**Background**
Survey offices, universities and small mapping contractors buy aircraft from our catalogue. Multirotors cover too little ground for them, and fixed-wing aircraft need a runway or a launcher. They need an electric VTOL fixed-wing drone: one that takes off and lands vertically, and maps in wing-borne flight.

**Goals**
- Carry 1 kg of payload, including the standard camera: 0.45 kg, 68 x 76 x 52 mm, looking straight down, with four M3 holes at 82 x 60 mm.
- Fly 45 minutes at 20 m/s with that camera.
- Hover on about 1,100 W with that camera.
- Be put together by one person in 10 minutes with two hexagon keys. Only the battery may be plugged in by hand.
- Have a stop on the aircraft that halts every motor, whatever the autopilot does.

**Constraints**
- 200 aircraft a year.
- Six-cell, 22.2 V packs, which customers' chargers already suit.
- Span at most 2.5 m; take-off mass at most 10.5 kg with full payload.
- Every packed piece within 1.25 x 0.5 x 0.5 m.
- Touchdown at 1.5 m/s on level ground without damage; a 3 g pull-up in flight.
- Storage from -20 °C; surfaces reach 70 °C when parked in the sun.
- Factory cost near €6,000 without the camera, and at most €50,000 of tooling.
- We bond, wire, paint and test in house. Regular suppliers cast, mould, press, laminate, machine, print, form and cut for us, assemble circuit boards, and stock tube, bar, motors and electronics.

---

Sizes are in mm. In the aircraft's frame x runs aft from the nose, y to starboard and z up from the feet.

**What the limits ask for**

1. I size the structure for 10.5 kg, or 103 N. At 3 g each half wing lifts 155 N, centred 0.46 m out: 71 N m at the root.
2. The centre of gravity lies near x 540 and the front feet near x 325, so they take 0.69 of a landing, or 7.2 kg. At 1.5 m/s that is 8.1 J, plus 3.0 J as the aircraft sinks 42 mm on its legs.

**Hover and cruise without anything that tilts**

3. Four fixed lift rotors and one pusher. Tilting rotors would save a motor, but add pivots and actuators whose failure ends the flight. A tail-sitter would have to stand upright on the ground in wind.
4. The lift propellers are 17 inch. With 60% assumed from battery to air, 8.8 kg hovers on about 1,120 W. Ideal power goes with 1/diameter, so 15 inch would need 13% more.
5. Each propeller sits directly on a 400 rpm/V outrunner, with no reducer. At its peak of 0.9 N m I estimate 38 N. A front rotor carries 24.1 N and 0.57 N m at 9.3 kg, and 27.2 N and 0.64 N m at 10.5 kg, against 0.65 continuous.
6. The rotors lean 4° outboard. At 406 from the centre this gives 0.028 N m of yaw per newton of thrust, against 0.024 from propeller drag. With the chosen spin directions the two add.
7. The booms stand at y ±415. In plan, the rear lift discs then pass 234 from the centre line where the pusher reaches 203.
8. An inverted V tail joins the booms. It needs two surfaces and servos, where fins with a tailplane need three, and it closes the frame behind the pusher.

**A 2.2 m wing that packs small**

9. The wing splits at the booms. A pylon fills each gap, so one joint serves both boom and outer wing. A one-piece wing could not meet the packing limit.
10. The spars are telescoping carbon tubes. Two bent 7075-T6 joiners, 14 and 8 across, carry bending over the centre. At 500 MPa the larger takes 135 N m and the smaller shares 14: about 150 N m, against 71 in that pull-up and an estimated 88 to 118 in a hard landing, still to be tested.
11. The bare tubes just outside the joiner see 51 N m at 3 g. Over a shared section modulus of 189 mm³ that is 270 MPa, the figure for the static test.
12. One rotor at full thrust with its partner idle loads the pylon's two reamed bores, 53 apart, most. The front rotor alone puts 38 x 390 / 53 = 280 N on the rear bore and 318 on the main one.
13. Every field joint carries its own plug. Guide pins 18 high bring the centre wing home before its shrouded plugs meet. The tail's plugs are coaxial, so its threaded rings need no clocking.

**Skins for 200 aircraft**

14. Pod, wing and boom skins are thermoformed ABS, 0.9 to 1.05 thick. Laminate would be stiffer, but 16 skins an aircraft means 3,200 lay-ups a year. Injection moulds for metre-long shells would break the tooling budget; the 14 forming tools have still to be quoted against its €50,000.
15. Small curved pieces are sintered PA12, which needs no tool. Flat pod frames are laser-cut plywood. The firewall is 6061, since it carries the pusher.
16. The long seams of pod and booms lap on 0.9 strips inside, because a thin sheet's edge is too narrow to glue alone.

**Plastic on carbon, from -20 to 70 °C**

17. ABS ribs grow with the ABS skins. Each wing panel is bonded to its spars only at the root rib and slides on them elsewhere.
18. The ruddervator is 356 long in a 361 notch that a carbon spar holds, which leaves 2.5 at each end. From 20 to 70 °C it grows 356 x 0.0001 x 50 = 1.8, or 0.9 at each end. With 0.3 of play at its middle knuckle, 1.3 remains; at 358 long it would be 0.3.
19. The 57 motor bells turn in wells 63 across and 65 along the boom. In a round 63 well the lean would leave about 2, and heat moves a well up to 1.7 along the boom; the 1 more at each end keeps at least 1.3.

**Landing on three feet**

20. One 4 mm strip of 7075-T6 makes both front legs; the ventral fin is the rear foot. Feet under the booms would send every landing through the wing joints.
21. At 270 N a foot, the 154 lever gives 41.6 N m and 487 MPa in the 32 x 4 section. With an estimated 42 of travel, both legs store 11.3 J. A 3 mm strip at the same stress would store about 8.5 J.
22. Bends have a 40 inside radius. The outer fibre stretches 4/84 = 4.8%, which hard sheet bears cold.
23. The pusher's tips clear the ground by 43.

**Power, stop and steering**

24. The 16 Ah pack holds 355 Wh. All motors at their peak draw 4 x 37.5 + 58 = 208 A, against the pack's 240 A. Each branch has its own fuse. Lift controllers sit beside their motors, fed by 14 AWG leads; 10 AWG pairs run through the wing.
25. A latching button on the pod gates all five throttle signals on the distribution board. Released or cut off, it stops every motor. It stays with the pod when the wing is off.
26. Each control surface has a 0.15 N m servo, 0.45 at its peak. At 30 m/s, with a hinge coefficient of 0.3, an aileron needs about 0.09.

**Making**

- Thermoform and rout the skins.
- Sinter the strips, pylons, tail and control surfaces; ream the pylons' spar bores.
- Laser-cut frames, ribs, firewall and gear strip; bend the strip on a brake.
- Turn the motor mounts and tail couplings from 6061 bar; mill and drill the mounts.
- Buy carbon tubes, motors, controllers, propellers, servos, avionics and battery.

**Assembly and service**

1. Screw the pusher's motor to the firewall. Bond firewall, frames, floor and rail into a skeleton, then close the shells round it.
2. Fit gear and electronics.
3. Build wing, booms and tail in jigs, with their wires inside.
4. In the field, lower the centre wing and tighten four M5 screws. Slide on each boom and outer wing, and lock each with an M3 screw. Then tighten the two tail rings.
5. Strap in the battery, plug it in and close the hatch with one M5 screw. For service, vented covers under the booms expose the lift controllers.

**Check against the brief**

The model that follows doesn't have the deeper feet yet; it can't be released without them.

- Payload: 1 kg to be tested in hover; a front rotor's estimated 0.57 N m lies under its continuous 0.65. The camera's hole pattern is met, four M3 at 82 x 60.
- Endurance: to be tested. After a 15% reserve and three minutes of hover, 45 minutes leaves 328 W. Cruise needs about 314 W if lift-to-drag is 10 and the drive gives 55%, and camera and electronics take 11 more, so there is almost no reserve: 3 W, which the drag of the deeper feet is likely to use up. Before release, drag must therefore come down elsewhere or the pack must grow, and this sum be worked out again.
- Hover power: to be tested; about 1,120 W estimated. Full payload needs about 1,210 W.
- Voltage: met, 22.2 V.
- Span: met, 2.2 m against 2.5.
- Mass: to be weighed. The design figure is 7.8 kg; my estimate with wires is nearer 8.8 kg, and 9.3 kg with full payload.
- Packing: met, against 1,250 x 500 x 500. The pod is longest at 1,109, and 406 wide and 335 high with its propeller level; a boom is 1,107 long and 432 wide with its propellers turned across.
- Field assembly: two keys, 4 and 2.5, and the single hand-made plug are met; the time is to be tested.
- Stop: to be tested on the aircraft.
- Touchdown: missed; 11.3 J against 11.1 leaves almost no reserve, and 487 MPa is about where 7075-T6 sheet yields. Deeper elastic feet must take a third of the energy in front, which leaves the strip at 487 x √(2/3), or about 400 MPa, and all of it behind, where the stiff fin has only a pad of 2 for (10.5 - 7.2) x 1.5² / 2 = 3.7 J; their depth has to be worked out and drop-tested, and they add some drag.
- 3 g: to be tested statically.
- Temperature: to be tested; the motor wells and ruddervators keep at least 1.3 when hot. A rub or jam there could bring the aircraft down, and round wells or ruddervators 2 longer would keep only tenths of a millimetre.
- Volume and cost: not costed; quotes for 200 a year have to show the €6,000 and the €50,000 of tooling before release. Formed skins, sintered fittings and laser-cut frames serve both.
- Weak spot: at 10.5 kg, 0.43 m² of wing and a lift coefficient of 1.4 stall near 17 m/s, close to cruise. A stall could drop the aircraft on someone, so in wing-borne flight the autopilot has to be set to hold at least 1.3 x 17 = 22 m/s at that mass, which shortens the flight, and 22 x √(8.8/10.5) = 20 m/s with the standard camera. That is the mapping speed itself and rests on the assumed 1.4, so the stall speed must first be measured at a safe height, and the setting corrected to 1.3 times it.

design.py (build123d, millimetres) builds the pieces and their assembly, and ends with product, the parts list, where each made piece names the folder of its shop programs. Its other words: bodies: what moves as one, the first standing still; joins: how the copies of a body hold; joints: a tree, each at 0 in the pose drawn; loops: pins that close a linkage; cables: drawn only; order: each copy with the way it comes from, and how far; show: about six seconds of the product at work; yearly: how many are made in a year; spec: the ratings, loads, sizes and flows of such a product; drives: what moves each axis; tools: tool points with their payload; balances: it walks, flies, swims or balances. Part 1 of 4:

FILE: design.py
"""Electric lift-and-cruise mapping drone: pod, high wing, twin booms with four lift rotors, one pusher, inverted V tail.

x runs aft from the nose, y to starboard, z up from the feet. Wing, boom and tail each have a frame of their own.
"""
import math
from bisect import bisect
from functools import cache

from build123d import *


LEFT, RIGHT = SIDES = (-1, 1)
LOW, MID, HIGH = Align.MIN, Align.CENTER, Align.MAX
ON_BASE = (MID, MID, LOW)

# Walls and bond lines
WALL = 1.05
SKIN = 0.9
LINER = WALL + 0.2  # from the outside of a shell to the frames bonded in it
RIB_INSET = SKIN + 0.2  # from the outside of a skin to its ribs
SEAM = 0.08  # half the bond line between two shells
BOND = 0.1  # bond line between faces, and the play of a bonded seat that is turned or ground
FIT = 0.3  # play of a tab, tube or wire in a hole that is cut or sintered
SLIDE = 0.05  # play of a ground spar in a reamed bore
STRIP = 0.9  # seam strips, which both halves of a shell are lapped on
NYLON = 0.9
PLY = 3  # frames and trays of plywood; ribs of ABS, which grow with their skins
CLEAR = {2: 2.4, 3: 3.4, 4: 4.5, 5: 5.5}  # clearance holes by thread
PITCH = {2: 0.4, 3: 0.5, 4: 0.7, 5: 0.8, 8: 1.25}
HEADS = {("ISO7380", 3): (5.7, 1.65, 2), ("ISO7380", 4): (7.6, 2.2, 2.5), ("ISO4762", 3): (5.5, 3, 2.5), ("ISO4762", 4): (7, 4, 3), ("ISO4762", 5): (8.5, 5, 4), ("ISO7045", 2): (4, 1.6, 1.3)}  # across, high, key
SUNK_HEAD, WASHER, LOCK_NUT = 8.96, (9, 4.3, 0.8), (4, 7, 3.2, 1.8)  # ISO 10642, ISO 7089 and ISO 10511, M4
CAPTIVE = {3: (5, 9, 2), 5: (8, 14, 3)}  # flats of the barrel, flange and its height of the captive nuts, by thread

# Pod. Rows: x, half width, belly, top, crease, fullness above and below it
POD_ROWS = (
    (0, 2, 204, 208, 206, 0.55, 0.55),
    (3, 8, 200, 213, 206, 0.55, 0.56),
    (10, 17, 195, 221, 206, 0.55, 0.58),
    (28, 30, 187, 238, 207, 0.56, 0.62),
    (48, 40, 182, 252, 208, 0.57, 0.66),
    (84, 52, 174, 272, 209, 0.58, 0.72),
    (148, 64, 165, 297, 212, 0.6, 0.8),
    (228, 72, 159, 317, 224, 0.62, 0.85),
    (308, 75, 156, 331, 242, 0.64, 0.88),
    (388, 75, 155, 335, 256, 0.66, 0.9),
    (468, 75, 158, 333, 261, 0.66, 0.9),
    (548, 74, 163, 327, 262, 0.66, 0.9),
    (648, 70, 170, 319, 261, 0.66, 0.88),
    (748, 63, 177, 309, 259, 0.64, 0.86),
    (848, 53, 186, 299, 255, 0.62, 0.8),
    (948, 42, 200, 289, 251, 0.6, 0.7),
    (1048, 31, 216, 279, 247, 0.56, 0.56),
)
POD = (POD_ROWS, 4, 2)  # rows, the sides' lean from the crease, the keel's vee
POD_END = 1040
DECK_Z = 274  # hatch, wing saddle and rear deck lift off above this level
SADDLE_X = (397, 733)
SADDLE_WALL, COVER_GAP = 1, 0.8
WING_SCREWS = [(x, side * 52) for x in (470, 680) for side in SIDES]
GUIDES = {RIGHT: (486, 52), LEFT: (664, -52)}  # two pins on the deck rail, which bring the wing home before its plugs meet
GUIDE_D, GUIDE_HIGH, GUIDE_TAPER, GUIDE_TIP, GUIDE_COLLAR, GUIDE_STUD = 8, 18, 6, 4, (12, 1), 7
GUIDE_BOSS, GUIDE_MOUTH, GUIDE_SLOT = 14, 2, 1  # in the saddle; the left hole is longer toward the right one
HATCH_SCREW_X, DECK_SCREW_X = 150, 872
DECK_SCREWS = [*WING_SCREWS, (HATCH_SCREW_X, 0), (DECK_SCREW_X, 0)]
DECK_NUTS = [*DECK_SCREWS, *GUIDES.values()]
POST_D, POST_BORE, POST_SEAT_Z = 16, 12.5, 279  # wells of the M5 screws
LIMITER_D, LIMITER_FLANGE = 7.5, (12, 1)  # the sleeve in each well, which takes the screw's preload down to its nut
GRIP_X, GRIP_RADIUS, GRIP_HIGH = (778, 795), 12, 2  # two low blisters on the rear deck, which a thumb slides it by
KEEL_STRIPS, KEEL_LAP, NOSE_STRIP, NOSE_LAP = ((72, 321.5), (496, 850)), 9, (14, 80), 7  # from x, to x; the lap on each shell; the fin covers the keel's end
BUTTON_X, BUTTON_Z, BUTTON_D, BUTTON_PANEL = 720, 301, 12, 3  # arming button behind the left wing root
BUTTON_DEPTH, BUTTON_NUT = 18, (12, 14, 3)  # the nut's thread, flats and height
BUTTON_POST, BUTTON_GAP = 18, 0.6  # it stands on the pod, and shows through a hole in the saddle
BUTTON_FOOT, BUTTON_PEG = (20, 24, 2), 8
SCOOP_X, SCOOP_WIDTH, SCOOP_Z = (31, 69), 24, (176, 194)  # cooling inlet under the chin

# Inside the pod
NOSE_FRAME_X, GEAR_FRAME_X, REAR_FRAME_X, FIREWALL_X = 110, (322, 408), 700, 1013  # the front gear frame stands over the feet
FLOOR_Z, FLOOR_HALF, FLOOR_WAIST = 190, 50, 45
TRAY_Z, TRAY_HALF = 222, (40, 20)
TAB = 24  # width of the tabs that locate floor, tray and gear plate
HORN = 7  # width of a frame's horn in the deck rail
RAIL_OPENINGS = ((164, 391, 45), (413, 698, 44), (764, 798, 40), (890, 1000, 17))  # from x, to x, half width; a key reaches the pusher's screws by the last
BAY_NOSE = (200, 42)  # ahead of this x the battery's opening narrows to this half width
HATCH_FRAME_X, DECK_FRAME_X = (116, 395), (735, 985)
HATCH_TONGUE_X, DECK_TONGUE_X = RAIL_OPENINGS[0][1], RAIL_OPENINGS[2][0]
TONGUE_REACH, COVER_SLIDE = 6, 8  # how far a cover's tongue goes under the rail, and how far the cover slides before it lifts
BATTERY, BATTERY_X = (193, 77, 66), 119  # six cells, 16 Ah; here it puts the centre of gravity at x 540, a third of the mean chord
STRAP_X, STRAP_WIDTH, STRAP_THICK = (190, 280), 20, 1.5
HANDLE_RISE, HANDLE_LAP = 18, 45  # the lifting loop above the pack, and down each of its sides
BATTERY_LIFT_X = RAIL_OPENINGS[0][0] + 4  # slid back to here, the pack lifts out with 30 behind it for its leads
CAMERA, CAMERA_X, CAMERA_SCREWS, CAMERA_FLANGE = (68, 76, 52), 462, (82, 60), 3
LENS_D, LENS_LENGTH, WINDOW_D, WINDOW_Z, BEZEL_D = 52, 25, 55, 162, 63
AUTOPILOT, AUTOPILOT_X, DAMPER_HIGH, DAMPER_GRID = (70, 44, 16), 550, 8, (54, 30)
BOARD, BOARD_X, BOARD_SCREWS, SPACER_HIGH = (100, 80, 2), 644, (90, 70), 8
BOARD_CORNER, BOARD_HOLE, POWER_HOLE = 3, 3.2, 5.5
FLOOR_TOP, TRAY_TOP = FLOOR_Z + PLY, TRAY_Z + PLY
BOARD_Z = FLOOR_TOP + SPACER_HIGH
BOARD_TOP = BOARD_Z + BOARD[2]
OUTLETS = ((31, -25), (31, 9), (31, -8))  # XT90 sockets on the board, each with its keyed minus end aft: left wing, right wing, pusher
XT90, QS8 = ((22, 11, 14), 11, 4.5), ((32, 16, 20), 15, 8)  # size of each half, pitch, pin
BATTERY_PADS = ((7, 28), (27, 28))  # plus, minus
SIGNAL_PLUGS = {"left": (-24, -35), "right": (-24, 35), "pusher": (-7.5, 27), "power": (-22.5, 23), "outputs": (-46, 20), "camera": (-15, 27), "stop": (-15, 17)}
MAIN_PLUG_AT, MAIN_FLANGE, MAIN_SCREW_PITCH = (352, 52), (52, 5), 42  # screwed under the deck rail beside the battery's opening, facing up; its flange's length and thickness
MAIN_SCREWS = [(MAIN_PLUG_AT[0] + way * MAIN_SCREW_PITCH / 2, MAIN_PLUG_AT[1]) for way in (-1, 1)]
CURRENT_SENSOR, CURRENT_SENSOR_AT = (40, 20, 20), (551, 40)
SADDLE_PLUG_AT, RAIL_EAR = (575, 35), (42, 26, 38)  # each wing half plugs into an ear of the deck rail as it is put down; the ear's sizes and y
SOCKET_NOSE, SHROUD, SADDLE_PLUG_LENGTH = 7, 1.5, 10  # the socket stands this far above the deck, in the plug's shroud
SADDLE_RIB, AIRSPEED, AIRSPEED_AT = 1.6, (22, 18, 8), (508, 285)  # the sensor's x and z on the right saddle's rib
FIREWALL_SLOT, FIREWALL_SLOT_Y, PHASE_SLOT, GROMMET, PHASE_Y, PHASE_PITCH = (22, 11), 23, (16, 7), (18, 9), -17.5, 4.5
AWG8, AWG10, AWG12, AWG14, WING_LOOM, LOOM, SIGNAL, CORE, HOSE = 6.5, 5.2, 4.4, 3.4, 3.6, 3, 2.2, 1, 3  # over the silicone
RADIO, RADIO_X = (28, 48, 12), 781
RECEIVER_D, RECEIVER_X = 44, 826
PUSHER_ESC, PUSHER_ESC_X = (70, 30, 18), 930
BULLET, BULLET_SLEEVE, BULLET_PITCH = (4, 12), (6, 10), 7  # diameter and length of the plugs on the pusher's three leads
TRAY_OPENINGS = ((713, 757, 24), (836, 884, 18))  # from x, to x, half width; the pusher's twisted pair dips through them, to pass under the compass along the keel

# Feet
GEAR_ROOT_X, GEAR_FOOT_X = (369.5, 401.5), (314, 337)
GEAR_Z, GEAR_THICK = 160, 4
GEAR_FLAT, GEAR_ANGLE, GEAR_RADIUS, GEAR_FOOT = 38, 63, 40, 24  # bends wide enough for the hard temper
GEAR_SCREWS = [(x, side * 20) for x in (378, 393) for side in SIDES]
GEAR_SLOT_HALF, GEAR_TOE_RADIUS, GEAR_PLATE_WIDTH = 56, 5, 64
CLEAT_THICK, CLEAT_HIGH, CLEAT_HALF, CLEAT_BOLT_Y = 12, 14, (46, 58), 25  # bonded on each gear frame and bolted to the plate; half widths at foot and top
CLEAT_X = (GEAR_FRAME_X[0] + PLY + CLEAT_THICK / 2, GEAR_FRAME_X[1] - CLEAT_THICK / 2)
CLEAT_BOLTS = [(x, side * CLEAT_BOLT_Y) for x in CLEAT_X for side in SIDES]
PAD = 2
GEAR_BEND_DROP = (GEAR_RADIUS + GEAR_THICK / 2) * (1 - math.cos(math.radians(GEAR_ANGLE)))
GEAR_BEND_RUN = (GEAR_RADIUS + GEAR_THICK / 2) * math.sin(math.radians(GEAR_ANGLE))
GEAR_DROP = GEAR_Z - GEAR_THICK - PAD
GEAR_LEG = (GEAR_DROP - 2 * GEAR_BEND_DROP) / math.sin(math.radians(GEAR_ANGLE))
GEAR_FOOT_Y = GEAR_FLAT + 2 * GEAR_BEND_RUN + GEAR_LEG * math.cos(math.radians(GEAR_ANGLE))
FIN_ROWS = ((PAD, 985, 1056), (40, 966, 1045), (80, 939, 1034), (120, 908, 1025), (150, 878, 1022), (184, 834, 1023), (218, 786, 1030))  # z, leading and trailing edge
FIN_THICK = (9, 20)  # at foot and root
FIN_BLEND = ((-7, 44), (-1, 32), (5, 23.5), (12, 18.5), (22, 14))  # where the fin flows into the belly: depth below it
TENON_X, TENON_WIDTH = (895, 965), 10

# Wing. Its frame: x aft from the main spar along the chord, y along the span
SPAR_X, SPAR_Z, INCIDENCE, DIHEDRAL = 548, 297, 3, 1.3
THICKNESS, CAMBER, EDGE = 0.12, 0.025, 1.05  # shares of the chord; half the trailing edge
ROOT_Y, BOOM_Y, PYLON_WIDTH, TIP_Y = 84, 415, 46, 1050
PYLON_Y = (BOOM_Y - PYLON_WIDTH / 2, BOOM_Y + PYLON_WIDTH / 2)
INNER = ((70, -139, 309), (PYLON_Y[0], -70, 194), CAMBER)  # two stations of y, leading edge and chord; camber
OUTER = ((PYLON_Y[1], -67, 189), (TIP_Y, -24, 131), CAMBER)
MIDDLE = (INNER[1], OUTER[0], CAMBER)
TIP_ROWS = ((1072, -22, 129, 1, 1), (1090, -18, 126, 0.85, 3), (1100, -9, 117, 0.4, 4))  # y, leading edge, chord, share of the thickness, washout
TIP_HOLLOW_ROW = (TIP_Y + 1.5, -22, 129, 0.9, 0)  # the hollow begins small, since the tip's outside draws in just past it
TIP_SLOT_AT, TIP_SLOT = (19, 2.6), (50, 8)  # the powder's way out through the tip's plug
MAIN_SPAR, REAR_SPAR = (0, 4), (53, 3.6)  # x and z
MAIN_D, REAR_D, TUBE_WALL = 14, 8, 1  # the joiners; the centre wing's spars go over them
GROWTH = 3  # room at the spars' ends: a panel is bonded to them at its root rib alone, and slides on them as it warms and cools
SPAR_Y, MAIN_JOINER_Y, REAR_JOINER_Y = (6, PYLON_Y[1] - GROWTH), (280, 650), (350, TIP_Y + GROWTH)  # the centre wing's spars run on through the pylon
TIP_SPAR_D, TIP_SPAR_Y = MAIN_D - 2 * TUBE_WALL - BOND, (600, 837 + GROWTH)  # carries the main spar on to the servo's rib
NOSE_REACH, OUTER_STRIP_JOINT = 10, 742  # how far the skins lap on the leading edge's strips; the outer one is in two lengths
PITOT_D, PITOT_Y, PITOT_REACH, PITOT_SEAT, PITOT_STATIC = 6, 150, 110, 22, 30  # ahead of the right wing, between pod and rotor; the static holes from its tip
PITOT_NOTCH, HOSE_WAY = (5, 10), (-40, 7)  # the skins' notch for its holder; x and z of the hoses' way into the saddle
DIHEDRAL_LEGS, DIHEDRAL_RADIUS, DIHEDRAL_BORE = (140, 100), 110, (10, 70)  # 7075-T6 bar; together they yield at 150 N m; the main one is drilled from both ends
INNER_RIBS = (ROOT_Y + SEAM, 240, PYLON_Y[0] - SEAM - PLY)  # inboard faces
OUTER_RIBS = (PYLON_Y[1] + SEAM, 540, 644)
DUCT = (27, 4.5)  # x and z of the wires' way between the spars
BOOM_PLUG, WING_PLUG, PLUG_LENGTH, PLUG_POLE, PLUG_FLOAT = (30, 10), (13, 7), 8, 11, 0.25
PLUG_PIN, SIGNAL_PINS, SIGNAL_PITCH = 5, 14, 2.2  # the pins' length
SADDLE_PLUG = tuple(size + 2 * SHROUD for size in BOOM_PLUG)
LOCK, LOCK_WIDTH, LOCK_REACH = (-28, 3), 10, 10  # tongues that the pylon's screws hold: x and z
PANEL_ENDS = (PYLON_Y[0] - SEAM, PYLON_Y[1] + SEAM)  # the faces of the inner and the outer panel at the pylon
LOCK_SCREWS, LOCK_SEAT_Z = (PANEL_ENDS[0] + LOCK_REACH, PANEL_ENDS[1] - LOCK_REACH), LOCK[1] + PLY / 2
LOCK_PLAY, LOCK_FLARE, LOCK_WELL = 0.6, (0.8, 2), 5.9  # on all four sides of a tongue; the slot's lead-in and its depth; the well that the screw's head stands in

# Control surfaces
FLAP_LENGTH, FLAP_GAP, HINGE_D, KNUCKLE = 360, 1.5, 2, 6
HINGE_WIRE = FLAP_LENGTH + 14
LINK_SHANK, STUD_NUT = (6, 14), (2, 4, 1.6)  # the tapped length of a ball link, from its eye; ISO 4032 M2
SERVO, SERVO_SHAFT, SERVO_LUGS, SERVO_LUG_Y, SERVO_LUG = (23.5, 17, 8), 6, (-21, 9.5), -11, 1.5
SERVO_ARM, ARM_Y, BALL_Y, PUSHROD = 13, (1.5, 3.5), 7.5, 39
SERVO_WINDOW = ((-25.5, 14), (-19.5, 6.5))
AILERON = dict(panel=OUTER, hinge=(73, 2.9), start=660, servo_y=844.5, servo_z=1, facing=1, travel=20)

# Booms. Their frame: x aft along the tube from the front motor. Rows as for the pod
FRONT_X, BOOM_Z, BOOM_SLOPE, ROTOR_BASE = 158, 278, 1, 812
BOOM_ROWS = (
    (-57, 2, -2, 2, 0, 0.55, 0.55),
    (-53, 10, -4.5, 5.5, 0, 0.58, 0.58),
    (-45, 19, -7.5, 9.5, 0, 0.64, 0.62),
    (-33, 27, -10.5, 12.5, 0, 0.72, 0.66),
    (0, 33, -13, 14.5, 0, 0.78, 0.7),
    (35, 31, -14.5, 15.5, 0, 0.76, 0.7),
    (84, 28, -15, 16, 0, 0.74, 0.72),
    (150, 26, -16, 16, 0, 0.72, 0.72),
    (240, 26, -17.5, 16, 0, 0.72, 0.72),
    (470, 26, -18.5, 17.5, 0, 0.72, 0.72),
    (665, 26, -18, 18.5, 0, 0.72, 0.72),
    (740, 29, -17, 18.5, 0, 0.72, 0.7),
    (812, 33, -15.5, 18, 0, 0.72, 0.68),
    (870, 28, -15, 16.5, 0, 0.66, 0.64),
    (936, 19, -14.5, 15.5, 0, 0.6, 0.6),
    (1030, 12.3, -12.3, 12.3, 0, 0.55, 0.55),
    (1050, 12, -12, 12, 0, 0.55, 0.55),
)
BOOM = (BOOM_ROWS, 1.5, 0)
BOOM_END, FAIRING_GAP = 1042, 1  # the gap lets the fairing grow in the sun
BOOM_TUBE, TAIL_TUBE = 25, 20
PYLON_PIN_Z = 0.5 - BOOM_TUBE / 2  # its lower end lies under a clamp
MOTOR_TILT, MOTOR_Z = 2, 2
WELL = (65, 63)  # along the boom and across it; clears the leaning bell as the fairing shrinks and grows along its carbon tube
MOTOR_CANT = 4  # all four rotors lean outboard, which adds to their yaw torque
PIN_D, PIN_PLAY, MOUNT_PIN, PYLON_PIN, MOUNT_PIN_X = 3, 0.05, 26, 30, 49  # cross pins that clock the mounts and the pylon on the boom tube
MOUNT_THICK, MOUNT_FLAT, MOUNT_SHOULDER, MOUNT_SPIGOT, MOUNT_BORE = 6.5, 30, 34, 30, 19
MOUNT_NOSE, MOUNT_RELIEF, MOUNT_FLOOR, MOUNT_TAIL_FLOOR = 15, 11, 36, 33
MOUNT_TAIL_FLAT, MOUNT_TAIL_SHOULDER, MOUNT_TAIL_SPIGOT, MOUNT_TAIL_BORE = 46, 50, 25, 15
KEY_HOLE_D, VENT, VENT_Y = 34, (28, 5), 16.5  # under each motor and each controller
FORMER_X, FORMER_THICK = (150, 670), 6
BOOM_LAP, BOOM_STRIP_ENDS, BOOM_STRIP_NOTCH = 6, (-36, 980), (52, 3)  # the notch at each motor: length, and the z that it begins at
MIDDLE_STRIP = (FORMER_X[1] - FORMER_X[0] - FORMER_THICK) / 2 - 2 * FIT
LIFT_ESC, LIFT_ESC_Y, LIFT_ESC_OFFSET = (50, 7, 17), 17.7, 48
ESC_SOCKET, ESC_PLUG, ESC_PLAY = (8, 14, 4.5), 12, 0.1  # depth and section of its two sockets; the plugs' length
LATCH_WIDTH, LATCH_THICK, LATCH_BARB, LATCH_CATCH = 8, 0.9, 0.5, 5  # on each plug; it catches this far behind the socket's mouth
LIFT_ESC_X = (FORMER_X[0] - LIFT_ESC_OFFSET, FORMER_X[1] + LIFT_ESC_OFFSET)
BAY, BAY_OFFSET, BAY_CORNER = (92, 45), 51, 6  # the opening that a controller and its two plugs go in by, measured from its former
BAY_SCREWS, BAY_BOSS, BAY_BOSS_Z, BAY_SEAT = ((90, 14), (11, -14)), 6.4, (-10.2, -5.8), 1.8
NECK, NECK_X = (250, 42), 412  # the pylon where it enters the fairing
CLAMP_X, CLAMP_LENGTH, CLAMP_SCREW_Y, CLAMP_EAR, CLAMP_GAP = (367, 457), 18, 16.7, 6, 0.25

# Lift motors and propellers
LIFT_D, LIFT_HIGH, LIFT_BASE, LIFT_STATOR, LIFT_SHAFT = 57, 27, 49, 50, 4
LIFT_BOLTS, PROP_BOLTS, LIFT_HUB, PROP_CAP = 25, 12, (28, 4), 1.5  # four M3 on a 25 circle, two M3 at 12
LIFT_BLADE = ((9, 18, 0, 2, 3.6), (30, 23, 11, 2.4, 3.4), (55, 38, 23, 3.6, 3.2), (85, 46, 25, 4, 3), (120, 42, 21, 6.5, 2.6), (155, 33, 13, 10, 2), (190, 22, 9, 12, 1.5), (210, 11, 7, 12.5, 1), (216, 4, 7, 12.5, 0.7))  # radius, chord, pitch, rise, thickness

# Pusher
PUSHER_Z, PUSHER_D, PUSHER_LENGTH, PUSHER_SEAT, PUSHER_END, PUSHER_ANGLE = 246, 52, 52, 67, 93, 12
PUSHER_BOLTS, PUSHER_SHAFT, PUSHER_HUB = 30, 8, (26, 10)  # four M4 on a 30 circle, M8 shaft
PUSHER_BLADE = ((8, 14, 20, 5, 6), (35, 17, 40, 5, 5), (70, 23, 30, 5, 3.6), (110, 25, 21, 5, 2.8), (150, 21, 15, 5, 2), (185, 14, 12, 5, 1.4), (203, 5, 11, 5, 0.8))
LIFT_BEARING, PUSHER_BEARING = (6, 13, 5), (8, 16, 5)  # bore, outside, width
PUSHER_WASHER, PUSHER_NUT = (16, 8.4, 1.6), (8, 13, 6.8, 2.4)  # ISO 7089 and ISO 7040, M8

# Tail coupling, measured aft from the fairing's end
RING_D, RING_LENGTH, RING_THREAD, RING_PITCH = 24, 20, 20, 1
SLEEVE_COLLAR, SLEEVE_PLUG, SLEEVE_FACE, SLEEVE_RELIEF = (20, 10), 20, 8, (18.4, 2)
PILOT_D, PILOT_LENGTH, FLANGE, STEM_D, STEM_END = 14, 20, (18.4, 3), 16, 36  # the pilot is 12 deep before the ring's thread starts
TAIL_PLUG_D, TAIL_PLUG_LENGTH, TAIL_PIN = 9, 10, (3.5, 7)
RING_RELIEF, RING_LIP = RING_THREAD + 0.4, STEM_D + 0.3
O_RING, O_RING_GROOVE = (14, 1.5), (16, 18)  # squeezed by 23% under the ring's lip, it keeps the ring from shaking loose
BOOM_TUBE_X, TAIL_TUBE_X = (MOUNT_SHOULDER, ROTOR_BASE - MOUNT_SHOULDER), (ROTOR_BASE + MOUNT_TAIL_SHOULDER, BOOM_END - SLEEVE_COLLAR[1])
PLUG_SEAT, STEM_START, RING_X = SLEEVE_FACE - PILOT_LENGTH, SLEEVE_FACE + FLANGE[1], (0.3, RING_LENGTH - 0.3)

# Tail. Its frame: x aft from the hinge line, y from the ridge down to the boom
TAIL_X, RIDGE_Z, TAIL_DROP = 1146, 207, 4  # in the boom's frame
TAIL_ANGLE = math.degrees(math.atan2(RIDGE_Z + TAIL_DROP, BOOM_Y))
TAIL_SPAN = math.hypot(RIDGE_Z + TAIL_DROP, BOOM_Y)
TAIL_PANEL = ((0, -58, 79), (TAIL_SPAN, -74, 110), 0)
TAIL_POD = (((0, 12, -12, 12, 0, 0.55, 0.55), (20, 12, -12.3, 12, 0, 0.55, 0.55), (58, 11, -12.2, 10.5, -1, 0.55, 0.55), (90, 8.5, -10.7, 5.5, -2.5, 0.55, 0.55), (110, 5, -8.3, 0.8, -3.7, 0.55, 0.55), (122, 2.2, -6.2, -1.8, -4, 0.55, 0.55)), 0, 0)
TAIL_SPAR_X, TAIL_SPAR_D, TAIL_SPAR_Y = -18, 6, (10, 450)
SPAR_SEAT, SPAR_SEAT_WIDTH = 24, 10  # each end of the tail's spar is bonded in a seat this deep
DOWEL_D, DOWEL_LEG, DOWEL_RADIUS = 4, 32, 8
TAIL_RIBS, TAIL_DUCT_X = (110, 215, 315), -46
RUDDERVATOR = dict(panel=TAIL_PANEL, hinge=(0, 0), start=14, servo_y=349.5, servo_z=-0.2, facing=-1, travel=25)
TAIL_JOINT_Y = RUDDERVATOR["start"] + FLAP_LENGTH + 0.5  # a seam, since the whole panel is longer than the sintering chamber
TAIL_NOTCH_Y = RUDDERVATOR["start"] - 0.5  # where the ruddervator's notch begins
RUDDERVATOR_GAP = 2.5  # at each end: it grows in the sun, while the carbon spar holds its notch
RUDDERVATOR_Y = (TAIL_NOTCH_Y + RUDDERVATOR_GAP, TAIL_JOINT_Y - RUDDERVATOR_GAP)

# The frames of the limbs
WING_AT = {side: Pos(SPAR_X, 0, SPAR_Z) * Rot(side * DIHEDRAL, 0, 0) * Rot(0, INCIDENCE, 0) for side in SIDES}
BOOM_AT = {side: Pos(FRONT_X, side * BOOM_Y, BOOM_Z) * Rot(0, BOOM_SLOPE, 0) for side in (LEFT, 0, RIGHT)}
TAIL_AT = {side: BOOM_AT[0] * Pos(TAIL_X, 0, RIDGE_Z) * Rot(-side * TAIL_ANGLE, 0, 0) for side in SIDES}
CANT = {side: Rot(-side * MOTOR_CANT, 0, 0) for side in SIDES}  # turns a boom's tube with its mounts
MOTOR_ON_MOUNT = Pos(0, 0, MOTOR_Z) * Rot(0, MOTOR_TILT, 0)
ALONG_X, ALONG_Y, FLIP = Rot(0, 90, 0), Rot(-90, 0, 0), Rot(180, 0, 0)  # turn a piece's z onto +x, +y and -z


# ---------------------------------------------------------------- lofted shapes


def between(rows, x):
    """The row at x, on curves that pass through the given rows and never overshoot them."""
    k = min(max(bisect([row[0] for row in rows], x) - 1, 0), len(rows) - 2)
    step = rows[k + 1][0] - rows[k][0]
    t = (x - rows[k][0]) / step

    def slope(i, column):
        p, q = ((rows[j + 1][column] - rows[j][column]) / (rows[j + 1][0] - rows[j][0]) for j in (max(i - 1, 0), min(i, len(rows) - 2)))
        return 2 * p * q / (p + q) if p * q > 0 else 0

    return [(1 + 2 * t) * (1 - t) ** 2 * a + t * (1 - t) ** 2 * step * slope(k, c) + t * t * (3 - 2 * t) * b + t * t * (t - 1) * step * slope(k + 1, c) for c, (a, b) in enumerate(zip(rows[k], rows[k + 1]))]


def quarter(body, x, way, inset=0):
    """Control points (y, z) of a body's section at x, from its widest line up (way 1) or down, inset from the outside."""
    rows, lean, keel = body
    row, ahead = between(rows, x), between(rows, x + 0.01)
    half, bottom, top = (row[c] + sign * inset * math.hypot(1, (ahead[c] - row[c]) / 0.01) for c, sign in ((1, -1), (2, 1), (3, -1)))
    mid, end, full, vee = (row[4], top, row[5], 0) if way > 0 else (row[4], bottom, row[6], keel)
    rise = full * (end - mid)
    return [(half, mid), (half - abs(rise) * math.tan(math.radians(lean)), mid + rise), (full * half, end + full * half * math.tan(math.radians(vee))), (0, end)]


def ring(body, x, inset=0):
    """A body's whole section at x, flat."""
    curves = [[(side * y, z) for y, z in quarter(body, x, way, inset)][:: side * way] for side, way in ((1, 1), (-1, 1), (-1, -1), (1, -1))]
    return Wire([Edge.make_bezier(*points) for points in curves])


def on_quarter(body, x, way, inset, axis, value):
    """The point (y, z) of a section's upper (way 1) or lower quarter at which y (axis 0) or z has a value."""
    points, low, high = quarter(body, x, way, inset), 0, 1
    for _ in range(30):
        t = (low + high) / 2
        point = [sum(math.comb(3, i) * t**i * (1 - t) ** (3 - i) * p[c] for i, p in enumerate(points)) for c in (0, 1)]
        low, high = (t, high) if (point[axis] - value) * (points[0][axis] - value) > 0 else (low, t)
    return point


def half_width(body, x, z, inset=0):
    """How far a body reaches to the side at a height."""
    return on_quarter(body, x, 1 if z >= between(body[0], x)[4] else -1, inset, 1, z)[0]


def seam_strip(solid, within):
    """Lies inside a seam, and laps on both shells. solid(inset) is the body that they make."""
    with BuildPart() as strip:
        add(solid(LINER))
        add(within, mode=Mode.INTERSECT)
        add(solid(LINER + STRIP), mode=Mode.SUBTRACT)
    return strip.part


@cache
def hull(body, inset=0, count=34, crowd=1.7):
    """The solid of a pod or boom, or the room inside it. The sections crowd toward the nose."""
    first, last = body[0][0][0], body[0][-1][0]
    stations = [first + inset, *(first + (last - first) * (k / count) ** crowd for k in range(1, count + 1))]
    return Solid.make_loft([Plane.YZ.offset(x) * ring(body, x, inset) for x in stations])


def foil_point(lead, chord, s, way, camber, inset=0, thick=THICKNESS):
    """A point of a four-digit aerofoil's upper (way 1) or lower side, s squared of the way along the chord."""

    def outside(s):
        u = s * s
        half = 5 * thick * (0.2969 * s - 0.126 * u - 0.3516 * u**2 + 0.2843 * u**3 - 0.1036 * u**4)
        return Vector(lead + u * chord, chord * (4 * camber * u * (1 - u) + way * half) + way * EDGE * u)

    along = (outside(s + 1e-4) - outside(s - 1e-4)).normalized()
    return outside(s) + Vector(along.Y, -along.X) * way * inset


def foil(lead, chord, camber=0, inset=0, upto=1, thick=THICKNESS):
    """An aerofoil, flat, inset from the outside and cut off at a share of its chord."""
    sides, steps = [], [math.sqrt(upto) * k / 10 for k in range(11)]
    for way in (1, -1):
        at = lambda s: foil_point(lead, chord, s, way, camber, inset, thick)
        tangents = [(at(s + 1e-3) - at(s - 1e-3)) / 2e-3 for s in (steps[0], steps[-1])]
        sides.append(Edge.make_spline([at(s) for s in steps], tangents, parameters=steps, scale=False))
    return Wire([sides[0], Edge.make_line(sides[0] @ 1, sides[1] @ 1), sides[1]])


def station(panel, y):
    """Leading edge and chord of a tapered panel at y."""
    (y0, lead0, chord0), (y1, lead1, chord1), _ = panel
    share = (y - y0) / (y1 - y0)
    return lead0 + share * (lead1 - lead0), chord0 + share * (chord1 - chord0)


def surface(panel, x, y, way):
    """Height of a panel's upper (way 1) or lower side."""
    lead, chord = station(panel, y)
    return foil_point(lead, chord, math.sqrt((x - lead) / chord), way, panel[2]).Y


def across(y):
    """The plane of a rib: its x is the panel's x, its y the panel's z."""
    return Plane.XZ.offset(-y)


def panel_solid(panel, y0, y1, inset=0, upto=1):
    """A length of a panel, or of the room inside it."""
    return Solid.make_loft([across(y) * foil(*station(panel, y), panel[2], inset, upto) for y in (y0, y1)], ruled=True)


def block(xs, ys, zs):
    """A box between pairs of coordinates."""
    return Solid.make_box(*(abs(b - a) for a, b in (xs, ys, zs)), Plane((min(xs), min(ys), min(zs))))


def rod(d, start, end):
    """A cylinder from one point to another."""
    run = Vector(end) - Vector(start)
    return Solid.make_cylinder(d / 2, run.length, Plane(start, z_dir=run))


def spanwise(d, at, y0, y1):
    """A cylinder along a panel's span through the point (x, z)."""
    return rod(d, (at[0], y0, at[1]), (at[0], y1, at[1]))


def middle(pair):
    return (pair[0] + pair[1]) / 2


def length(pair):
    return pair[1] - pair[0]


def other_hand(part):
    """The left piece to a right one."""
    with BuildPart() as left:
        add(mirror(part, about=Plane.XZ, mode=Mode.PRIVATE))
    return left.part


def turned(profile, axis=Axis.X):
    """A piece turned from a closed profile of (length, diameter) points."""
    with BuildPart() as piece:
        with BuildSketch(Plane.XZ):
            Polygon(*[(at, d / 2) if axis == Axis.X else (d / 2, at) for at, d in profile], align=None)
        revolve(axis=axis)
    return piece.part


# ---------------------------------------------------------------- pod: shells and covers


def belly_openings():
    """Seen from below: chin inlet, gear channel, camera window, the fin's mortise."""
    with BuildSketch() as openings:
        with Locations((middle(SCOOP_X), 0)):
            RectangleRounded(length(SCOOP_X) + 4 * BOND, SCOOP_WIDTH + 4 * BOND, 3)
        with Locations((middle(GEAR_ROOT_X), 0)):
            RectangleRounded(length(GEAR_ROOT_X) + 4, 2 * GEAR_SLOT_HALF, 3)
        with Locations((CAMERA_X, 0)):
            Circle(BEZEL_D / 2 + 2 * BOND)
        with Locations((middle(TENON_X), 0)):
            RectangleRounded(length(TENON_X) + 4 * BOND, TENON_WIDTH + 4 * BOND, 3)
    return openings.sketch


@cache
def make_pod_shell_right():
    with BuildPart() as shell:
        add(hull(POD))
        add(block((-5, POD_END), (SEAM, 100), (0, DECK_Z - SEAM)), mode=Mode.INTERSECT)
        add(hull(POD, WALL), mode=Mode.SUBTRACT)
        extrude(belly_openings(), amount=TRAY_Z - 8, mode=Mode.SUBTRACT)
    return shell.part


def make_pod_shell_left():
    return other_hand(make_pod_shell_right())


def pod_strip(xs, lap, way):
    """Under the crown (way 1), or on the keel."""
    crease = between(POD_ROWS, xs[0])[4]
    return seam_strip(lambda inset: hull(POD, inset), block(xs, (-lap, lap), (crease, crease + way * 150)))


def make_nose_strip():
    return pod_strip(NOSE_STRIP, NOSE_LAP, 1)


def make_front_keel_strip():
    return pod_strip(KEEL_STRIPS[0], KEEL_LAP, -1)


def make_rear_keel_strip():
    return pod_strip(KEEL_STRIPS[1], KEEL_LAP, -1)


def well_opening(x):
    with BuildSketch() as opening:
        with Locations((x, 0)):
            Circle((POST_D + FIT) / 2)
    return opening.sketch


def blisters(xs, inset=0):
    """Balls that stand a little out of the pod's top."""
    return [Pos(x, 0, between(POD_ROWS, x)[3] + GRIP_HIGH - GRIP_RADIUS) * ALONG_Y * Solid.make_sphere(GRIP_RADIUS - inset) for x in xs]


def cover(x0, x1, screw_x, grips=()):
    """The pod's top between two stations, with a hole for the well of its screw."""
    with BuildPart() as shell:
        add([hull(POD), *blisters(grips)])
        add(block((x0, x1), (-100, 100), (DECK_Z + SEAM, 400)), mode=Mode.INTERSECT)
        add([hull(POD, WALL), *blisters(grips, WALL)], mode=Mode.SUBTRACT)
        extrude(well_opening(screw_x), amount=400, mode=Mode.SUBTRACT)
    return shell.part


def make_battery_hatch():
    return cover(0, SADDLE_X[0] - COVER_GAP, HATCH_SCREW_X)


def make_rear_deck():
    return cover(SADDLE_X[1] + COVER_GAP, POD_END, DECK_SCREW_X, GRIP_X)


def screw_well(x):
    """Carries a cover's screw down to its frame; the top is flush with the skin."""
    with BuildPart() as well:
        add(rod(POST_D, (x, 0, DECK_Z + PLY), (x, 0, 400)))
        add(hull(POD), mode=Mode.INTERSECT)
        add(rod(POST_BORE, (x, 0, POST_SEAT_Z), (x, 0, 400)), mode=Mode.SUBTRACT)
        add(rod(LIMITER_D + FIT, (x, 0, DECK_Z), (x, 0, 400)), mode=Mode.SUBTRACT)
    return well.part


def make_hatch_well():
    return screw_well(HATCH_SCREW_X)


def make_deck_well():
    return screw_well(DECK_SCREW_X)


def make_cover_tongue():
    """Hangs under a cover's frame and hooks under the rail toward +x; its origin is at the rail's edge, on top."""
    with BuildPart() as tongue:
        with BuildSketch(Plane.XZ):
            under = -PLY - FIT
            Polygon((-14, 0), (-0.5, 0), (-0.5, under), (TONGUE_REACH - 2, under), (TONGUE_REACH, under - 1), (TONGUE_REACH, under - 2.5), (-14, under - 2.5), align=None)
        extrude(amount=15, both=True)
    return tongue.part


def make_chin_scoop():
    """Open to the front and into the pod."""
    (x0, x1), (z0, z1), half = SCOOP_X, SCOOP_Z, SCOOP_WIDTH / 2
    with BuildPart() as scoop:
        with BuildSketch(Plane.XY.offset(z0)):
            with Locations((middle(SCOOP_X), 0)):
                RectangleRounded(x1 - x0, SCOOP_WIDTH, 2.8)
        extrude(amount=z1 - z0)
        chamfer(scoop.edges().group_by(Axis.Z)[0], 0.6)
        add(block((x0 + 1.5, x1 - 1.5), (1.6 - half, half - 1.6), (z0 + 1.4, z1)), mode=Mode.SUBTRACT)
        add(block((x0, x0 + 2), (3 - half, half - 3), (z0 + 1.4, z1 - 8)), mode=Mode.SUBTRACT)
    return scoop.part


def make_camera_bezel():
    """Flush with the belly; the window lies on its ledge."""
    with BuildPart() as bezel:
        add(rod(BEZEL_D, (CAMERA_X, 0, 140), (CAMERA_X, 0, WINDOW_Z + 3)))
        add(hull(POD), mode=Mode.INTERSECT)
        add(rod(WINDOW_D - 6, (CAMERA_X, 0, 140), (CAMERA_X, 0, FLOOR_Z)), mode=Mode.SUBTRACT)
        add(rod(WINDOW_D + 1, (CAMERA_X, 0, WINDOW_Z), (CAMERA_X, 0, FLOOR_Z)), mode=Mode.SUBTRACT)
    return bezel.part


def button_place():
    """On the pod's left shoulder, z outward."""
    y, above = (half_width(POD, BUTTON_X, BUTTON_Z + dz) for dz in (0, 0.1))
    return Plane((BUTTON_X, -y, BUTTON_Z), x_dir=(1, 0, 0), z_dir=(0, -0.1, y - above)).offset(-1).location


def make_button_post():
    """Carries the arming button on the deck rail, so that it stays with the pod when the wing is off. Its top is flush with the saddle."""
    (x, y, _), (long, wide, high) = button_place().position, BUTTON_FOOT
    with BuildPart() as post:
        add(rod(BUTTON_POST, (x, y, DECK_Z), (x, y, 400)))
        add(hull(POD), mode=Mode.INTERSECT)
        add(button_place() * block((-20, 20), (-BUTTON_POST / 2, 30), (-40, -BUTTON_PANEL)), mode=Mode.SUBTRACT)  # room for the nut and its spanner
        with BuildSketch(Plane.XY.offset(DECK_Z)):
            with Locations((x, y)):
                RectangleRounded(long, wide, 3)
        extrude(amount=high)
        add(rod(BUTTON_PEG, (x, y, DECK_Z - PLY), (x, y, DECK_Z)))
        add(button_place() * rod(BUTTON_D + 3, (0, 0, 0), (0, 0, 5)), mode=Mode.SUBTRACT)
        add(button_place() * rod(BUTTON_D + FIT, (0, 0, -5), (0, 0, 1)), mode=Mode.SUBTRACT)
    return post.part


@cache
def saddle_half():
    """Half of the pod's top over the wing, with the wing's root, the spars' sleeves, the wells of two wing screws and the seat of its plug."""
    (x0, x1), screws, stub_y, wing = SADDLE_X, [at for at in WING_SCREWS if at[1] > 0], 25, WING_AT[RIGHT]
    spars, rib_y = ((MAIN_SPAR, MAIN_D + 2 * TUBE_WALL), (REAR_SPAR, REAR_D + 2 * TUBE_WALL)), screws[0][1]
    (plug_x, plug_y), (long, wide), web = SADDLE_PLUG_AT, SADDLE_PLUG, 1.2
    seat_x, seat_y = (plug_x - long / 2 - FIT - web, plug_x + long / 2 + FIT + web), (plug_y - wide / 2 - 2, rib_y)
    with BuildPart() as room:
        add(hull(POD, SADDLE_WALL))
        add(block((x0 + SADDLE_WALL, x1 - SADDLE_WALL), (-1, 100), (DECK_Z - 1, 400)), mode=Mode.INTERSECT)
        add(wing * panel_solid(INNER, stub_y + 2, ROOT_Y - 1.5, SADDLE_WALL, 0.93))
        add(block((screws[0][0], screws[1][0]), (rib_y - SADDLE_RIB / 2, rib_y + SADDLE_RIB / 2), (DECK_Z - 2, 400)), mode=Mode.SUBTRACT)  # a rib from screw to screw
        add(block(seat_x, seat_y, (DECK_Z - 2, DECK_Z + SOCKET_NOSE)), mode=Mode.SUBTRACT)  # the plug's seat, hung from the roof by two webs
        add([block((x, x + way * web), seat_y, (DECK_Z, 400)) for x, way in zip(seat_x, (1, -1))], mode=Mode.SUBTRACT)
        add([rod(POST_D, (x, y, DECK_Z - 2), (x, y, 400)) for x, y in screws], mode=Mode.SUBTRACT)
        add([wing * spanwise(d + 3, at, rib_y - 2, ROOT_Y) for at, d in spars], mode=Mode.SUBTRACT)
    with BuildPart() as saddle:
        add(hull(POD))
        add(block(SADDLE_X, (SEAM / 2, 100), (DECK_Z, 400)), mode=Mode.INTERSECT)
        add(wing * panel_solid(INNER, stub_y, ROOT_Y))
        add(room.part, mode=Mode.SUBTRACT)
        for at, d in ((HOSE_WAY, 20), *((at, d + FIT) for at, d in spars)):
            add(wing * spanwise(d, at, rib_y - 3, ROOT_Y + 1), mode=Mode.SUBTRACT)
        with BuildSketch(Plane(wing * across(rib_y - 3).location)):
            with Locations(DUCT):
                SlotOverall(BOOM_PLUG[0] - 1, 12)
        extrude(amount=rib_y - ROOT_Y - 4, mode=Mode.SUBTRACT)
        with BuildSketch(Plane.XY.offset(DECK_Z)):
            with Locations(SADDLE_PLUG_AT):
                RectangleRounded(long + FIT, wide + FIT, 2)
        extrude(amount=SADDLE_PLUG_LENGTH, mode=Mode.SUBTRACT)
        add([rod(POST_BORE, (x, y, POST_SEAT_Z), (x, y, 400)) for x, y in screws], mode=Mode.SUBTRACT)
        add([rod(LIMITER_D + FIT, (x, y, DECK_Z - 1), (x, y, POST_SEAT_Z + 1)) for x, y in screws], mode=Mode.SUBTRACT)
    return saddle.part


def guided_saddle(side, slot):
    """A half of the saddle with the bell-mouthed boss that goes down over its guide pin. slot: how much longer the hole is toward the other pin."""
    (x, y), (far_x, far_y), bore, foot = GUIDES[side], GUIDES[-side], GUIDE_D + FIT, DECK_Z + GUIDE_COLLAR[1] + 0.5
    at = Pos(x, y, foot) * Rot(0, 0, math.degrees(math.atan2(far_y - y, far_x - x)))
    with BuildPart() as hole:
        for z, d in ((0, bore + 2 * GUIDE_MOUTH), (GUIDE_MOUTH, bore), (GUIDE_HIGH, bore)):
            with BuildSketch(Plane.XY.offset(z)):
                SlotOverall(d + slot, d) if slot else Circle(d / 2)
        loft(ruled=True)
    with BuildPart() as saddle:
        add(saddle_half() if side == RIGHT else other_hand(saddle_half()))
        add(at * rod(GUIDE_BOSS + slot, (0, 0, 0), (0, 0, GUIDE_HIGH - GUIDE_TAPER)))
        add([at * hole.part, rod(GUIDE_COLLAR[0] + 1 + slot, (x, y, DECK_Z - 1), (x, y, foot))], mode=Mode.SUBTRACT)
    return saddle.part


def make_wing_saddle_right():
    return guided_saddle(RIGHT, 0)


def make_wing_saddle_left():
    """It also has the hole that goes down over the arming button's post."""
    x, y, _ = button_place().position
    with BuildPart() as saddle:
        add(guided_saddle(LEFT, GUIDE_SLOT))
        add(rod(BUTTON_POST + 2 * BUTTON_GAP, (x, y, DECK_Z), (x, y, 400)), mode=Mode.SUBTRACT)
    return saddle.part


# ---------------------------------------------------------------- pod: frames and trays


def frame_seat(x):
    """Half the width of the notch in a frame's top that the deck rail lies in."""
    return round(min(half_width(POD, x + d, DECK_Z, LINER) for d in (0, PLY))) - HORN


def frame_blank(x):
    """The pod's inside below the deck, notched for the rail."""
    with BuildSketch() as blank:
        add(min((Face(ring(POD, x + d, LINER)) for d in (0, PLY)), key=lambda face: face.area))
        with Locations((0, DECK_Z)):
            Rectangle(200, 100, align=(MID, LOW), mode=Mode.SUBTRACT)
            Rectangle(2 * frame_seat(x), 2 * PLY, mode=Mode.SUBTRACT)
    return blank.sketch


def mortise(z, thick=PLY):
    """Takes the tab of a plate whose underside lies at z."""
    return Face(Wire.make_rect(TAB + FIT, thick + FIT, Plane((0, z + thick / 2, 0))))


def keel_notch(x):
    """Lets a keel strip through the frame at x."""
    top = max(on_quarter(POD, x + d, -1, LINER + STRIP, 0, KEEL_LAP)[1] for d in (0, PLY)) + BOND
    return Face(Wire.make_rect(2 * KEEL_LAP + FIT, 10, Plane((0, top - 5, 0))))


def nut_hole(d):
    """The hexagon that keeps a captive nut from turning."""
    with BuildSketch() as hole:
        RegularPolygon((CAPTIVE[d][0] + FIT) / 2, 6, major_radius=False)
    return hole.sketch


def make_nose_frame():
    """Also the battery's front stop."""
    with BuildPart() as frame:
        with BuildSketch(Plane.YZ):
            add(frame_blank(NOSE_FRAME_X))
            add([mortise(FLOOR_Z), keel_notch(NOSE_FRAME_X)], mode=Mode.SUBTRACT)
            with Locations((0, FLOOR_Z - 8)):
                SlotOverall(44, 10, mode=Mode.SUBTRACT)  # cooling air
            with Locations((0, DECK_Z - 16)):
                SlotOverall(44, 12, mode=Mode.SUBTRACT)
            with Locations((0, FLOOR_Z + 28)), GridLocations(76, 0, 2, 1):
                SlotOverall(34, 16, rotation=90, mode=Mode.SUBTRACT)
        extrude(amount=PLY)
    return frame.part

def gear_frame(x):
    """Solid between the gear plate and the floor, where the landing load passes."""
    with BuildPart() as frame:
        with BuildSketch(Plane.YZ):
            add(frame_blank(x))
            add(mortise(GEAR_Z, GEAR_THICK), mode=Mode.SUBTRACT)
            with Locations((0, FLOOR_Z)):
                Rectangle(2 * FLOOR_WAIST, 100, align=(MID, LOW), mode=Mode.SUBTRACT)
            with Locations((0, FLOOR_Z + 8)):
                RectangleRounded(2 * FLOOR_WAIST + 20, 100, 8, align=(MID, LOW), mode=Mode.SUBTRACT)
        extrude(amount=PLY)
    return frame.part


def make_front_gear_frame():
    return gear_frame(GEAR_FRAME_X[0])


def make_rear_gear_frame():
    return gear_frame(GEAR_FRAME_X[1])


def make_rear_frame():
    with BuildPart() as frame:
        with BuildSketch(Plane.YZ):
            add(frame_blank(REAR_FRAME_X))
            add([mortise(FLOOR_Z), keel_notch(REAR_FRAME_X)], mode=Mode.SUBTRACT)
            with Locations((0, TRAY_Z)):
                Rectangle(TAB + FIT, 10, align=(MID, LOW), mode=Mode.SUBTRACT)
            with Locations((0, TRAY_Z + PLY)):
                RectangleRounded(96, 100, 8, align=(MID, LOW), mode=Mode.SUBTRACT)
            with Locations((0, middle((FLOOR_Z + PLY, TRAY_Z)))):
                SlotOverall(84, 14, mode=Mode.SUBTRACT)
        extrude(amount=PLY)
    return frame.part


def make_firewall():
    with BuildPart() as wall:
        with BuildSketch(Plane.YZ):
            add(frame_blank(FIREWALL_X))
            add(mortise(TRAY_Z), mode=Mode.SUBTRACT)
            with Locations((0, PUSHER_Z)):
                Circle(7, mode=Mode.SUBTRACT)
                with PolarLocations(PUSHER_BOLTS / 2, 4, 45):
                    Circle(CLEAR[4] / 2, mode=Mode.SUBTRACT)
                with Locations((FIREWALL_SLOT_Y, 0)):
                    SlotOverall(*FIREWALL_SLOT, rotation=90, mode=Mode.SUBTRACT)  # cooling air
                with Locations((PHASE_Y, 0)):
                    SlotOverall(*(size + FIT for size in GROMMET), rotation=90, mode=Mode.SUBTRACT)  # in line with the window for the leads in the motor's base
        extrude(amount=PLY)
    return wall.part


def make_lead_grommet():
    """Lines the firewall's left slot, grips the pusher's three leads and keeps them off the metal. It is slit, and goes round them once their plugs are through."""
    with BuildPart() as grommet:
        with BuildSketch():
            SlotOverall(*GROMMET)
            SlotCenterToCenter(2 * PHASE_PITCH, AWG12, mode=Mode.SUBTRACT)
            Rectangle(GROMMET[0], 0.5, align=(LOW, MID), mode=Mode.SUBTRACT)
        extrude(amount=PLY)
    return grommet.part


def deck_outline(x0, x1, z):
    """The pod's inside at a height, seen from above."""
    xs = [x0 + (x1 - x0) * (k / 24) ** 1.5 for k in range(25)]
    right, left = (Edge.make_spline([Vector(x, side * half_width(POD, x, z, LINER)) for x in xs]) for side in (RIGHT, LEFT))
    return Face(Wire([left, Edge.make_line(left @ 1, right @ 1), right, Edge.make_line(right @ 0, left @ 0)]))


def battery_opening():
    """It narrows with the pod toward the nose."""
    (x0, x1, half), (knee, front) = RAIL_OPENINGS[0], BAY_NOSE
    with BuildSketch() as opening:
        Polygon((x0, -front), (knee, -half), (x1, -half), (x1, half), (knee, half), (x0, front), align=None)
        fillet(opening.vertices(), 5)
    return opening.sketch


def make_deck_rail():
    """Stiffens the rim of the shells. It carries the nuts for wing and covers, the wing's guide pins and sockets, the main plug and the arming button's post."""
    with BuildPart() as rail:
        with BuildSketch():
            add(deck_outline(NOSE_FRAME_X, FIREWALL_X + PLY, DECK_Z))
            add(battery_opening(), mode=Mode.SUBTRACT)
            for x0, x1, half in RAIL_OPENINGS[1:]:
                with Locations((middle((x0, x1)), 0)):
                    RectangleRounded(x1 - x0, 2 * half, 5, mode=Mode.SUBTRACT)
            with Locations(MAIN_PLUG_AT):
                Rectangle(QS8[0][0] + FIT, QS8[0][1] + FIT, mode=Mode.SUBTRACT)
            with Locations(*MAIN_SCREWS):
                Circle(CLEAR[3] / 2, mode=Mode.SUBTRACT)
            with Locations(tuple(button_place().position)[:2]):
                Circle((BUTTON_PEG + FIT) / 2, mode=Mode.SUBTRACT)
            for x in (NOSE_FRAME_X, *GEAR_FRAME_X, REAR_FRAME_X, FIREWALL_X):
                with Locations(*[(x + PLY / 2, side * (frame_seat(x) - FIT / 2 + 10)) for side in SIDES]):
                    Rectangle(PLY + FIT, 20, mode=Mode.SUBTRACT)
            with Locations(*DECK_NUTS):
                add(nut_hole(5), mode=Mode.SUBTRACT)
            for side in SIDES:
                with Locations((SADDLE_PLUG_AT[0], side * RAIL_EAR[2])):
                    RectangleRounded(*RAIL_EAR[:2], 3)
                with Locations((SADDLE_PLUG_AT[0], side * SADDLE_PLUG_AT[1])):
                    RectangleRounded(BOOM_PLUG[0] + FIT, BOOM_PLUG[1] + FIT, 2, mode=Mode.SUBTRACT)
        extrude(amount=PLY)
    return rail.part


def cover_frame(xs, screw_x, opening):
    with BuildPart() as frame:
        with BuildSketch():
            add(deck_outline(*xs, DECK_Z + PLY))
            with Locations((screw_x, 0)):
                Circle((LIMITER_D + FIT) / 2, mode=Mode.SUBTRACT)
            with Locations((middle(opening), 0)):
                RectangleRounded(length(opening), 2 * opening[2], 12, mode=Mode.SUBTRACT)
        extrude(amount=PLY)
    return frame.part


def make_hatch_frame():
    """Notched to slide past the main socket and its screws."""
    with BuildPart() as frame:
        add(cover_frame(HATCH_FRAME_X, HATCH_SCREW_X, (190, 372, 43)))
        with BuildSketch():
            with Locations((MAIN_PLUG_AT[0] + COVER_SLIDE / 2, MAIN_PLUG_AT[1] + QS8[0][1] / 2 + 1.5)):
                RectangleRounded(MAIN_SCREW_PITCH + COVER_SLIDE + 9, 32, 4, align=(MID, HIGH))
        extrude(amount=PLY, mode=Mode.SUBTRACT)
    return frame.part


def make_deck_frame():
    return cover_frame(DECK_FRAME_X, DECK_SCREW_X, (781, 858, 32))


def grid(centre_x, spacing):
    """Four places about a point on the centre line."""
    return [(centre_x + sx * spacing[0] / 2, sy * spacing[1] / 2) for sx in (-1, 1) for sy in SIDES]


FLOOR_SCREWS = [*grid(CAMERA_X, CAMERA_SCREWS), *grid(BOARD_X, BOARD_SCREWS)]


def make_equipment_floor():
    ends = (NOSE_FRAME_X + PLY, REAR_FRAME_X)
    with BuildPart() as floor:
        with BuildSketch():
            with Locations((middle(ends), 0)):
                Rectangle(length(ends), 2 * FLOOR_HALF)
                Rectangle(length(ends) + 2 * PLY, TAB)
            with Locations(*[(x + PLY / 2, side * (FLOOR_WAIST - FIT / 2 + 10)) for x in GEAR_FRAME_X for side in SIDES]):
                Rectangle(PLY + FIT, 20, mode=Mode.SUBTRACT)
            with Locations(*[(x, side * (BATTERY[1] + STRAP_THICK) / 2) for x in STRAP_X for side in SIDES]):
                SlotOverall(STRAP_WIDTH + 5, 3.5, mode=Mode.SUBTRACT)
            with Locations((152, 0), (middle(STRAP_X), 0), (middle(GEAR_FRAME_X), 0), (BOARD_X, 0)):
                RectangleRounded(40, 54, 10, mode=Mode.SUBTRACT)  # for lightness and cooling air
            with Locations((CAMERA_X, 0)):
                Circle(LENS_D / 2 + 1, mode=Mode.SUBTRACT)
            with Locations(*FLOOR_SCREWS):
                add(nut_hole(3), mode=Mode.SUBTRACT)
        extrude(amount=PLY)
    return floor.part


def make_rear_tray():
    (x0, x1), (front, rear) = (REAR_FRAME_X + PLY, FIREWALL_X), TRAY_HALF
    with BuildPart() as tray:
        with BuildSketch():
            Polygon((x0, -front), (x0 + 120, -front), (x1, -rear), (x1, rear), (x0 + 120, front), (x0, front), align=None)
            with Locations((middle((x0, x1)), 0)):
                Rectangle(x1 - x0 + 2 * PLY, TAB)
            with Locations((middle(TENON_X), 0)):
                RectangleRounded(length(TENON_X) + FIT, TENON_WIDTH + FIT, 2.9, mode=Mode.SUBTRACT)
            for opening in TRAY_OPENINGS:
                with Locations((middle(opening), 0)):
                    RectangleRounded(length(opening), 2 * opening[2], 10, mode=Mode.SUBTRACT)
        extrude(amount=PLY)
    return tray.part


# ---------------------------------------------------------------- feet


def make_gear_plate():
    """The dark socket in the belly that the bow is screwed to. Its tabs locate it in both gear frames; four bolts draw it up under their cleats, which take the landing load."""
    ends = (GEAR_FRAME_X[0] + PLY, GEAR_FRAME_X[1])
    with BuildPart() as plate:
        with BuildSketch():
            with Locations((middle(GEAR_ROOT_X), 0)):
                RectangleRounded(length(GEAR_ROOT_X) + 3, 2 * GEAR_SLOT_HALF - 1, 3)
            with Locations((middle(ends), 0)):
                Rectangle(length(ends), GEAR_PLATE_WIDTH)
                Rectangle(length(ends) + 2 * PLY, TAB)
            with Locations(*GEAR_SCREWS):
                Circle(4 / 2, mode=Mode.SUBTRACT)  # M4
        extrude(amount=GEAR_THICK)
        with Locations(*[Pos(x, y, 0) * FLIP for x, y in CLEAT_BOLTS]):
            CounterSinkHole(CLEAR[4] / 2, SUNK_HEAD / 2, counter_sink_angle=90)
    return plate.part


def make_gear_cleat():
    """Doubles a gear frame and bears on the plate's whole width."""
    foot, top = CLEAT_HALF
    with BuildPart() as cleat:
        with BuildSketch(Plane.YZ):
            Polygon((-foot, 0), (foot, 0), (top, CLEAT_HIGH), (-top, CLEAT_HIGH), align=None)
        extrude(amount=CLEAT_THICK / 2, both=True)
        with GridLocations(0, 2 * CLEAT_BOLT_Y, 1, 2):
            Hole(CLEAR[4] / 2)
    return cleat.part


def gear_edges(drop):
    """A strut's leading and trailing edge, so far below its root. From the side, both run straight to the foot."""
    return [root + (foot - root) * drop / GEAR_DROP for root, foot in zip(GEAR_ROOT_X, GEAR_FOOT_X)]


def gear_bend(y, z, reach, steps=7):
    """A bend that leaves the middle of a flat at y, z, about an axis that lies reach below it. Its edges follow the rake, square to the sheet."""
    sections = [Plane(Pos(0, y, z - reach) * Rot(-GEAR_ANGLE * k / steps, 0, 0) * Pos(0, 0, reach) * Rot(90, 0, 0)) for k in range(-1, steps + 2)]
    with BuildPart() as bend:
        with BuildSketch(sections[1]):
            Rectangle(GEAR_ROOT_X[1] + 1, GEAR_THICK, align=(LOW, MID))
        revolve(axis=Axis((0, y, z - reach), (-1, 0, 0)), revolution_arc=GEAR_ANGLE)
        for section in sections:
            edges = gear_edges(GEAR_Z - GEAR_THICK / 2 - section.origin.Z)
            with BuildSketch(section), Locations((middle(edges), 0)):
                Rectangle(length(edges), 2 * GEAR_THICK)
        loft(mode=Mode.INTERSECT)
    return bend.part


def make_gear_bow():
    """Both front struts in one bent strip, raked forward."""
    under, reach = GEAR_Z - GEAR_THICK, GEAR_RADIUS + GEAR_THICK / 2
    knee, ankle = gear_edges(GEAR_BEND_DROP), gear_edges(GEAR_DROP - GEAR_BEND_DROP)
    with BuildPart() as bow:
        add(block(GEAR_ROOT_X, (0, GEAR_FLAT), (under, GEAR_Z)))
        add(block(GEAR_FOOT_X, (GEAR_FOOT_Y, GEAR_FOOT_Y + GEAR_FOOT), (PAD, PAD + GEAR_THICK)))
        add(gear_bend(GEAR_FLAT, under + GEAR_THICK / 2, reach))
        add(gear_bend(GEAR_FOOT_Y, PAD + GEAR_THICK / 2, -reach))
        with BuildSketch(Plane(Pos(0, GEAR_FLAT, under - GEAR_RADIUS) * Rot(-GEAR_ANGLE, 0, 0) * Pos(0, 0, GEAR_RADIUS))):
            Polygon((knee[0], 0), (knee[1], 0), (ankle[1], GEAR_LEG), (ankle[0], GEAR_LEG), align=None)
        extrude(amount=GEAR_THICK)
        fillet(bow.edges().filter_by(Axis.Z).group_by(Axis.Y)[-1], GEAR_TOE_RADIUS)
        mirror(about=Plane.XZ)
        add([rod(CLEAR[4], (x, y, under), (x, y, GEAR_Z)) for x, y in GEAR_SCREWS], mode=Mode.SUBTRACT)
    return bow.part


def make_strut_pad():
    with BuildPart() as pad:
        with BuildSketch():
            RectangleRounded(length(GEAR_FOOT_X), GEAR_FOOT, GEAR_TOE_RADIUS)
        extrude(amount=PAD)
    return pad.part


def fin_section(z, inset=0):
    _, lead, trail = between(FIN_ROWS, z)
    thick = FIN_THICK[0] + length(FIN_THICK) * z / FIN_ROWS[-1][0]
    return foil(lead, trail - lead, inset=inset, upto=0.92 if inset else 1, thick=thick / (trail - lead))


def fin_blend():
    """The fin's root, flaring into the belly; its sections lie parallel to the keel."""
    (x0, z0), (x1, z1) = ((x, between(POD_ROWS, x)[2]) for x in (848, POD_END))
    slope, sections = (z1 - z0) / (x1 - x0), []
    for depth, thick in FIN_BLEND:
        lead, trail = between(FIN_ROWS, z0 - depth)[1] + 4, between(FIN_ROWS, z1 - depth)[2] - 5
        plane = Plane((lead, 0, z0 + slope * (lead - x0) - depth), x_dir=(1, 0, slope), z_dir=(-slope, 0, 1))
        sections.append(plane * foil(0, trail - lead, thick=thick / (trail - lead)))
    return Solid.make_loft(sections)
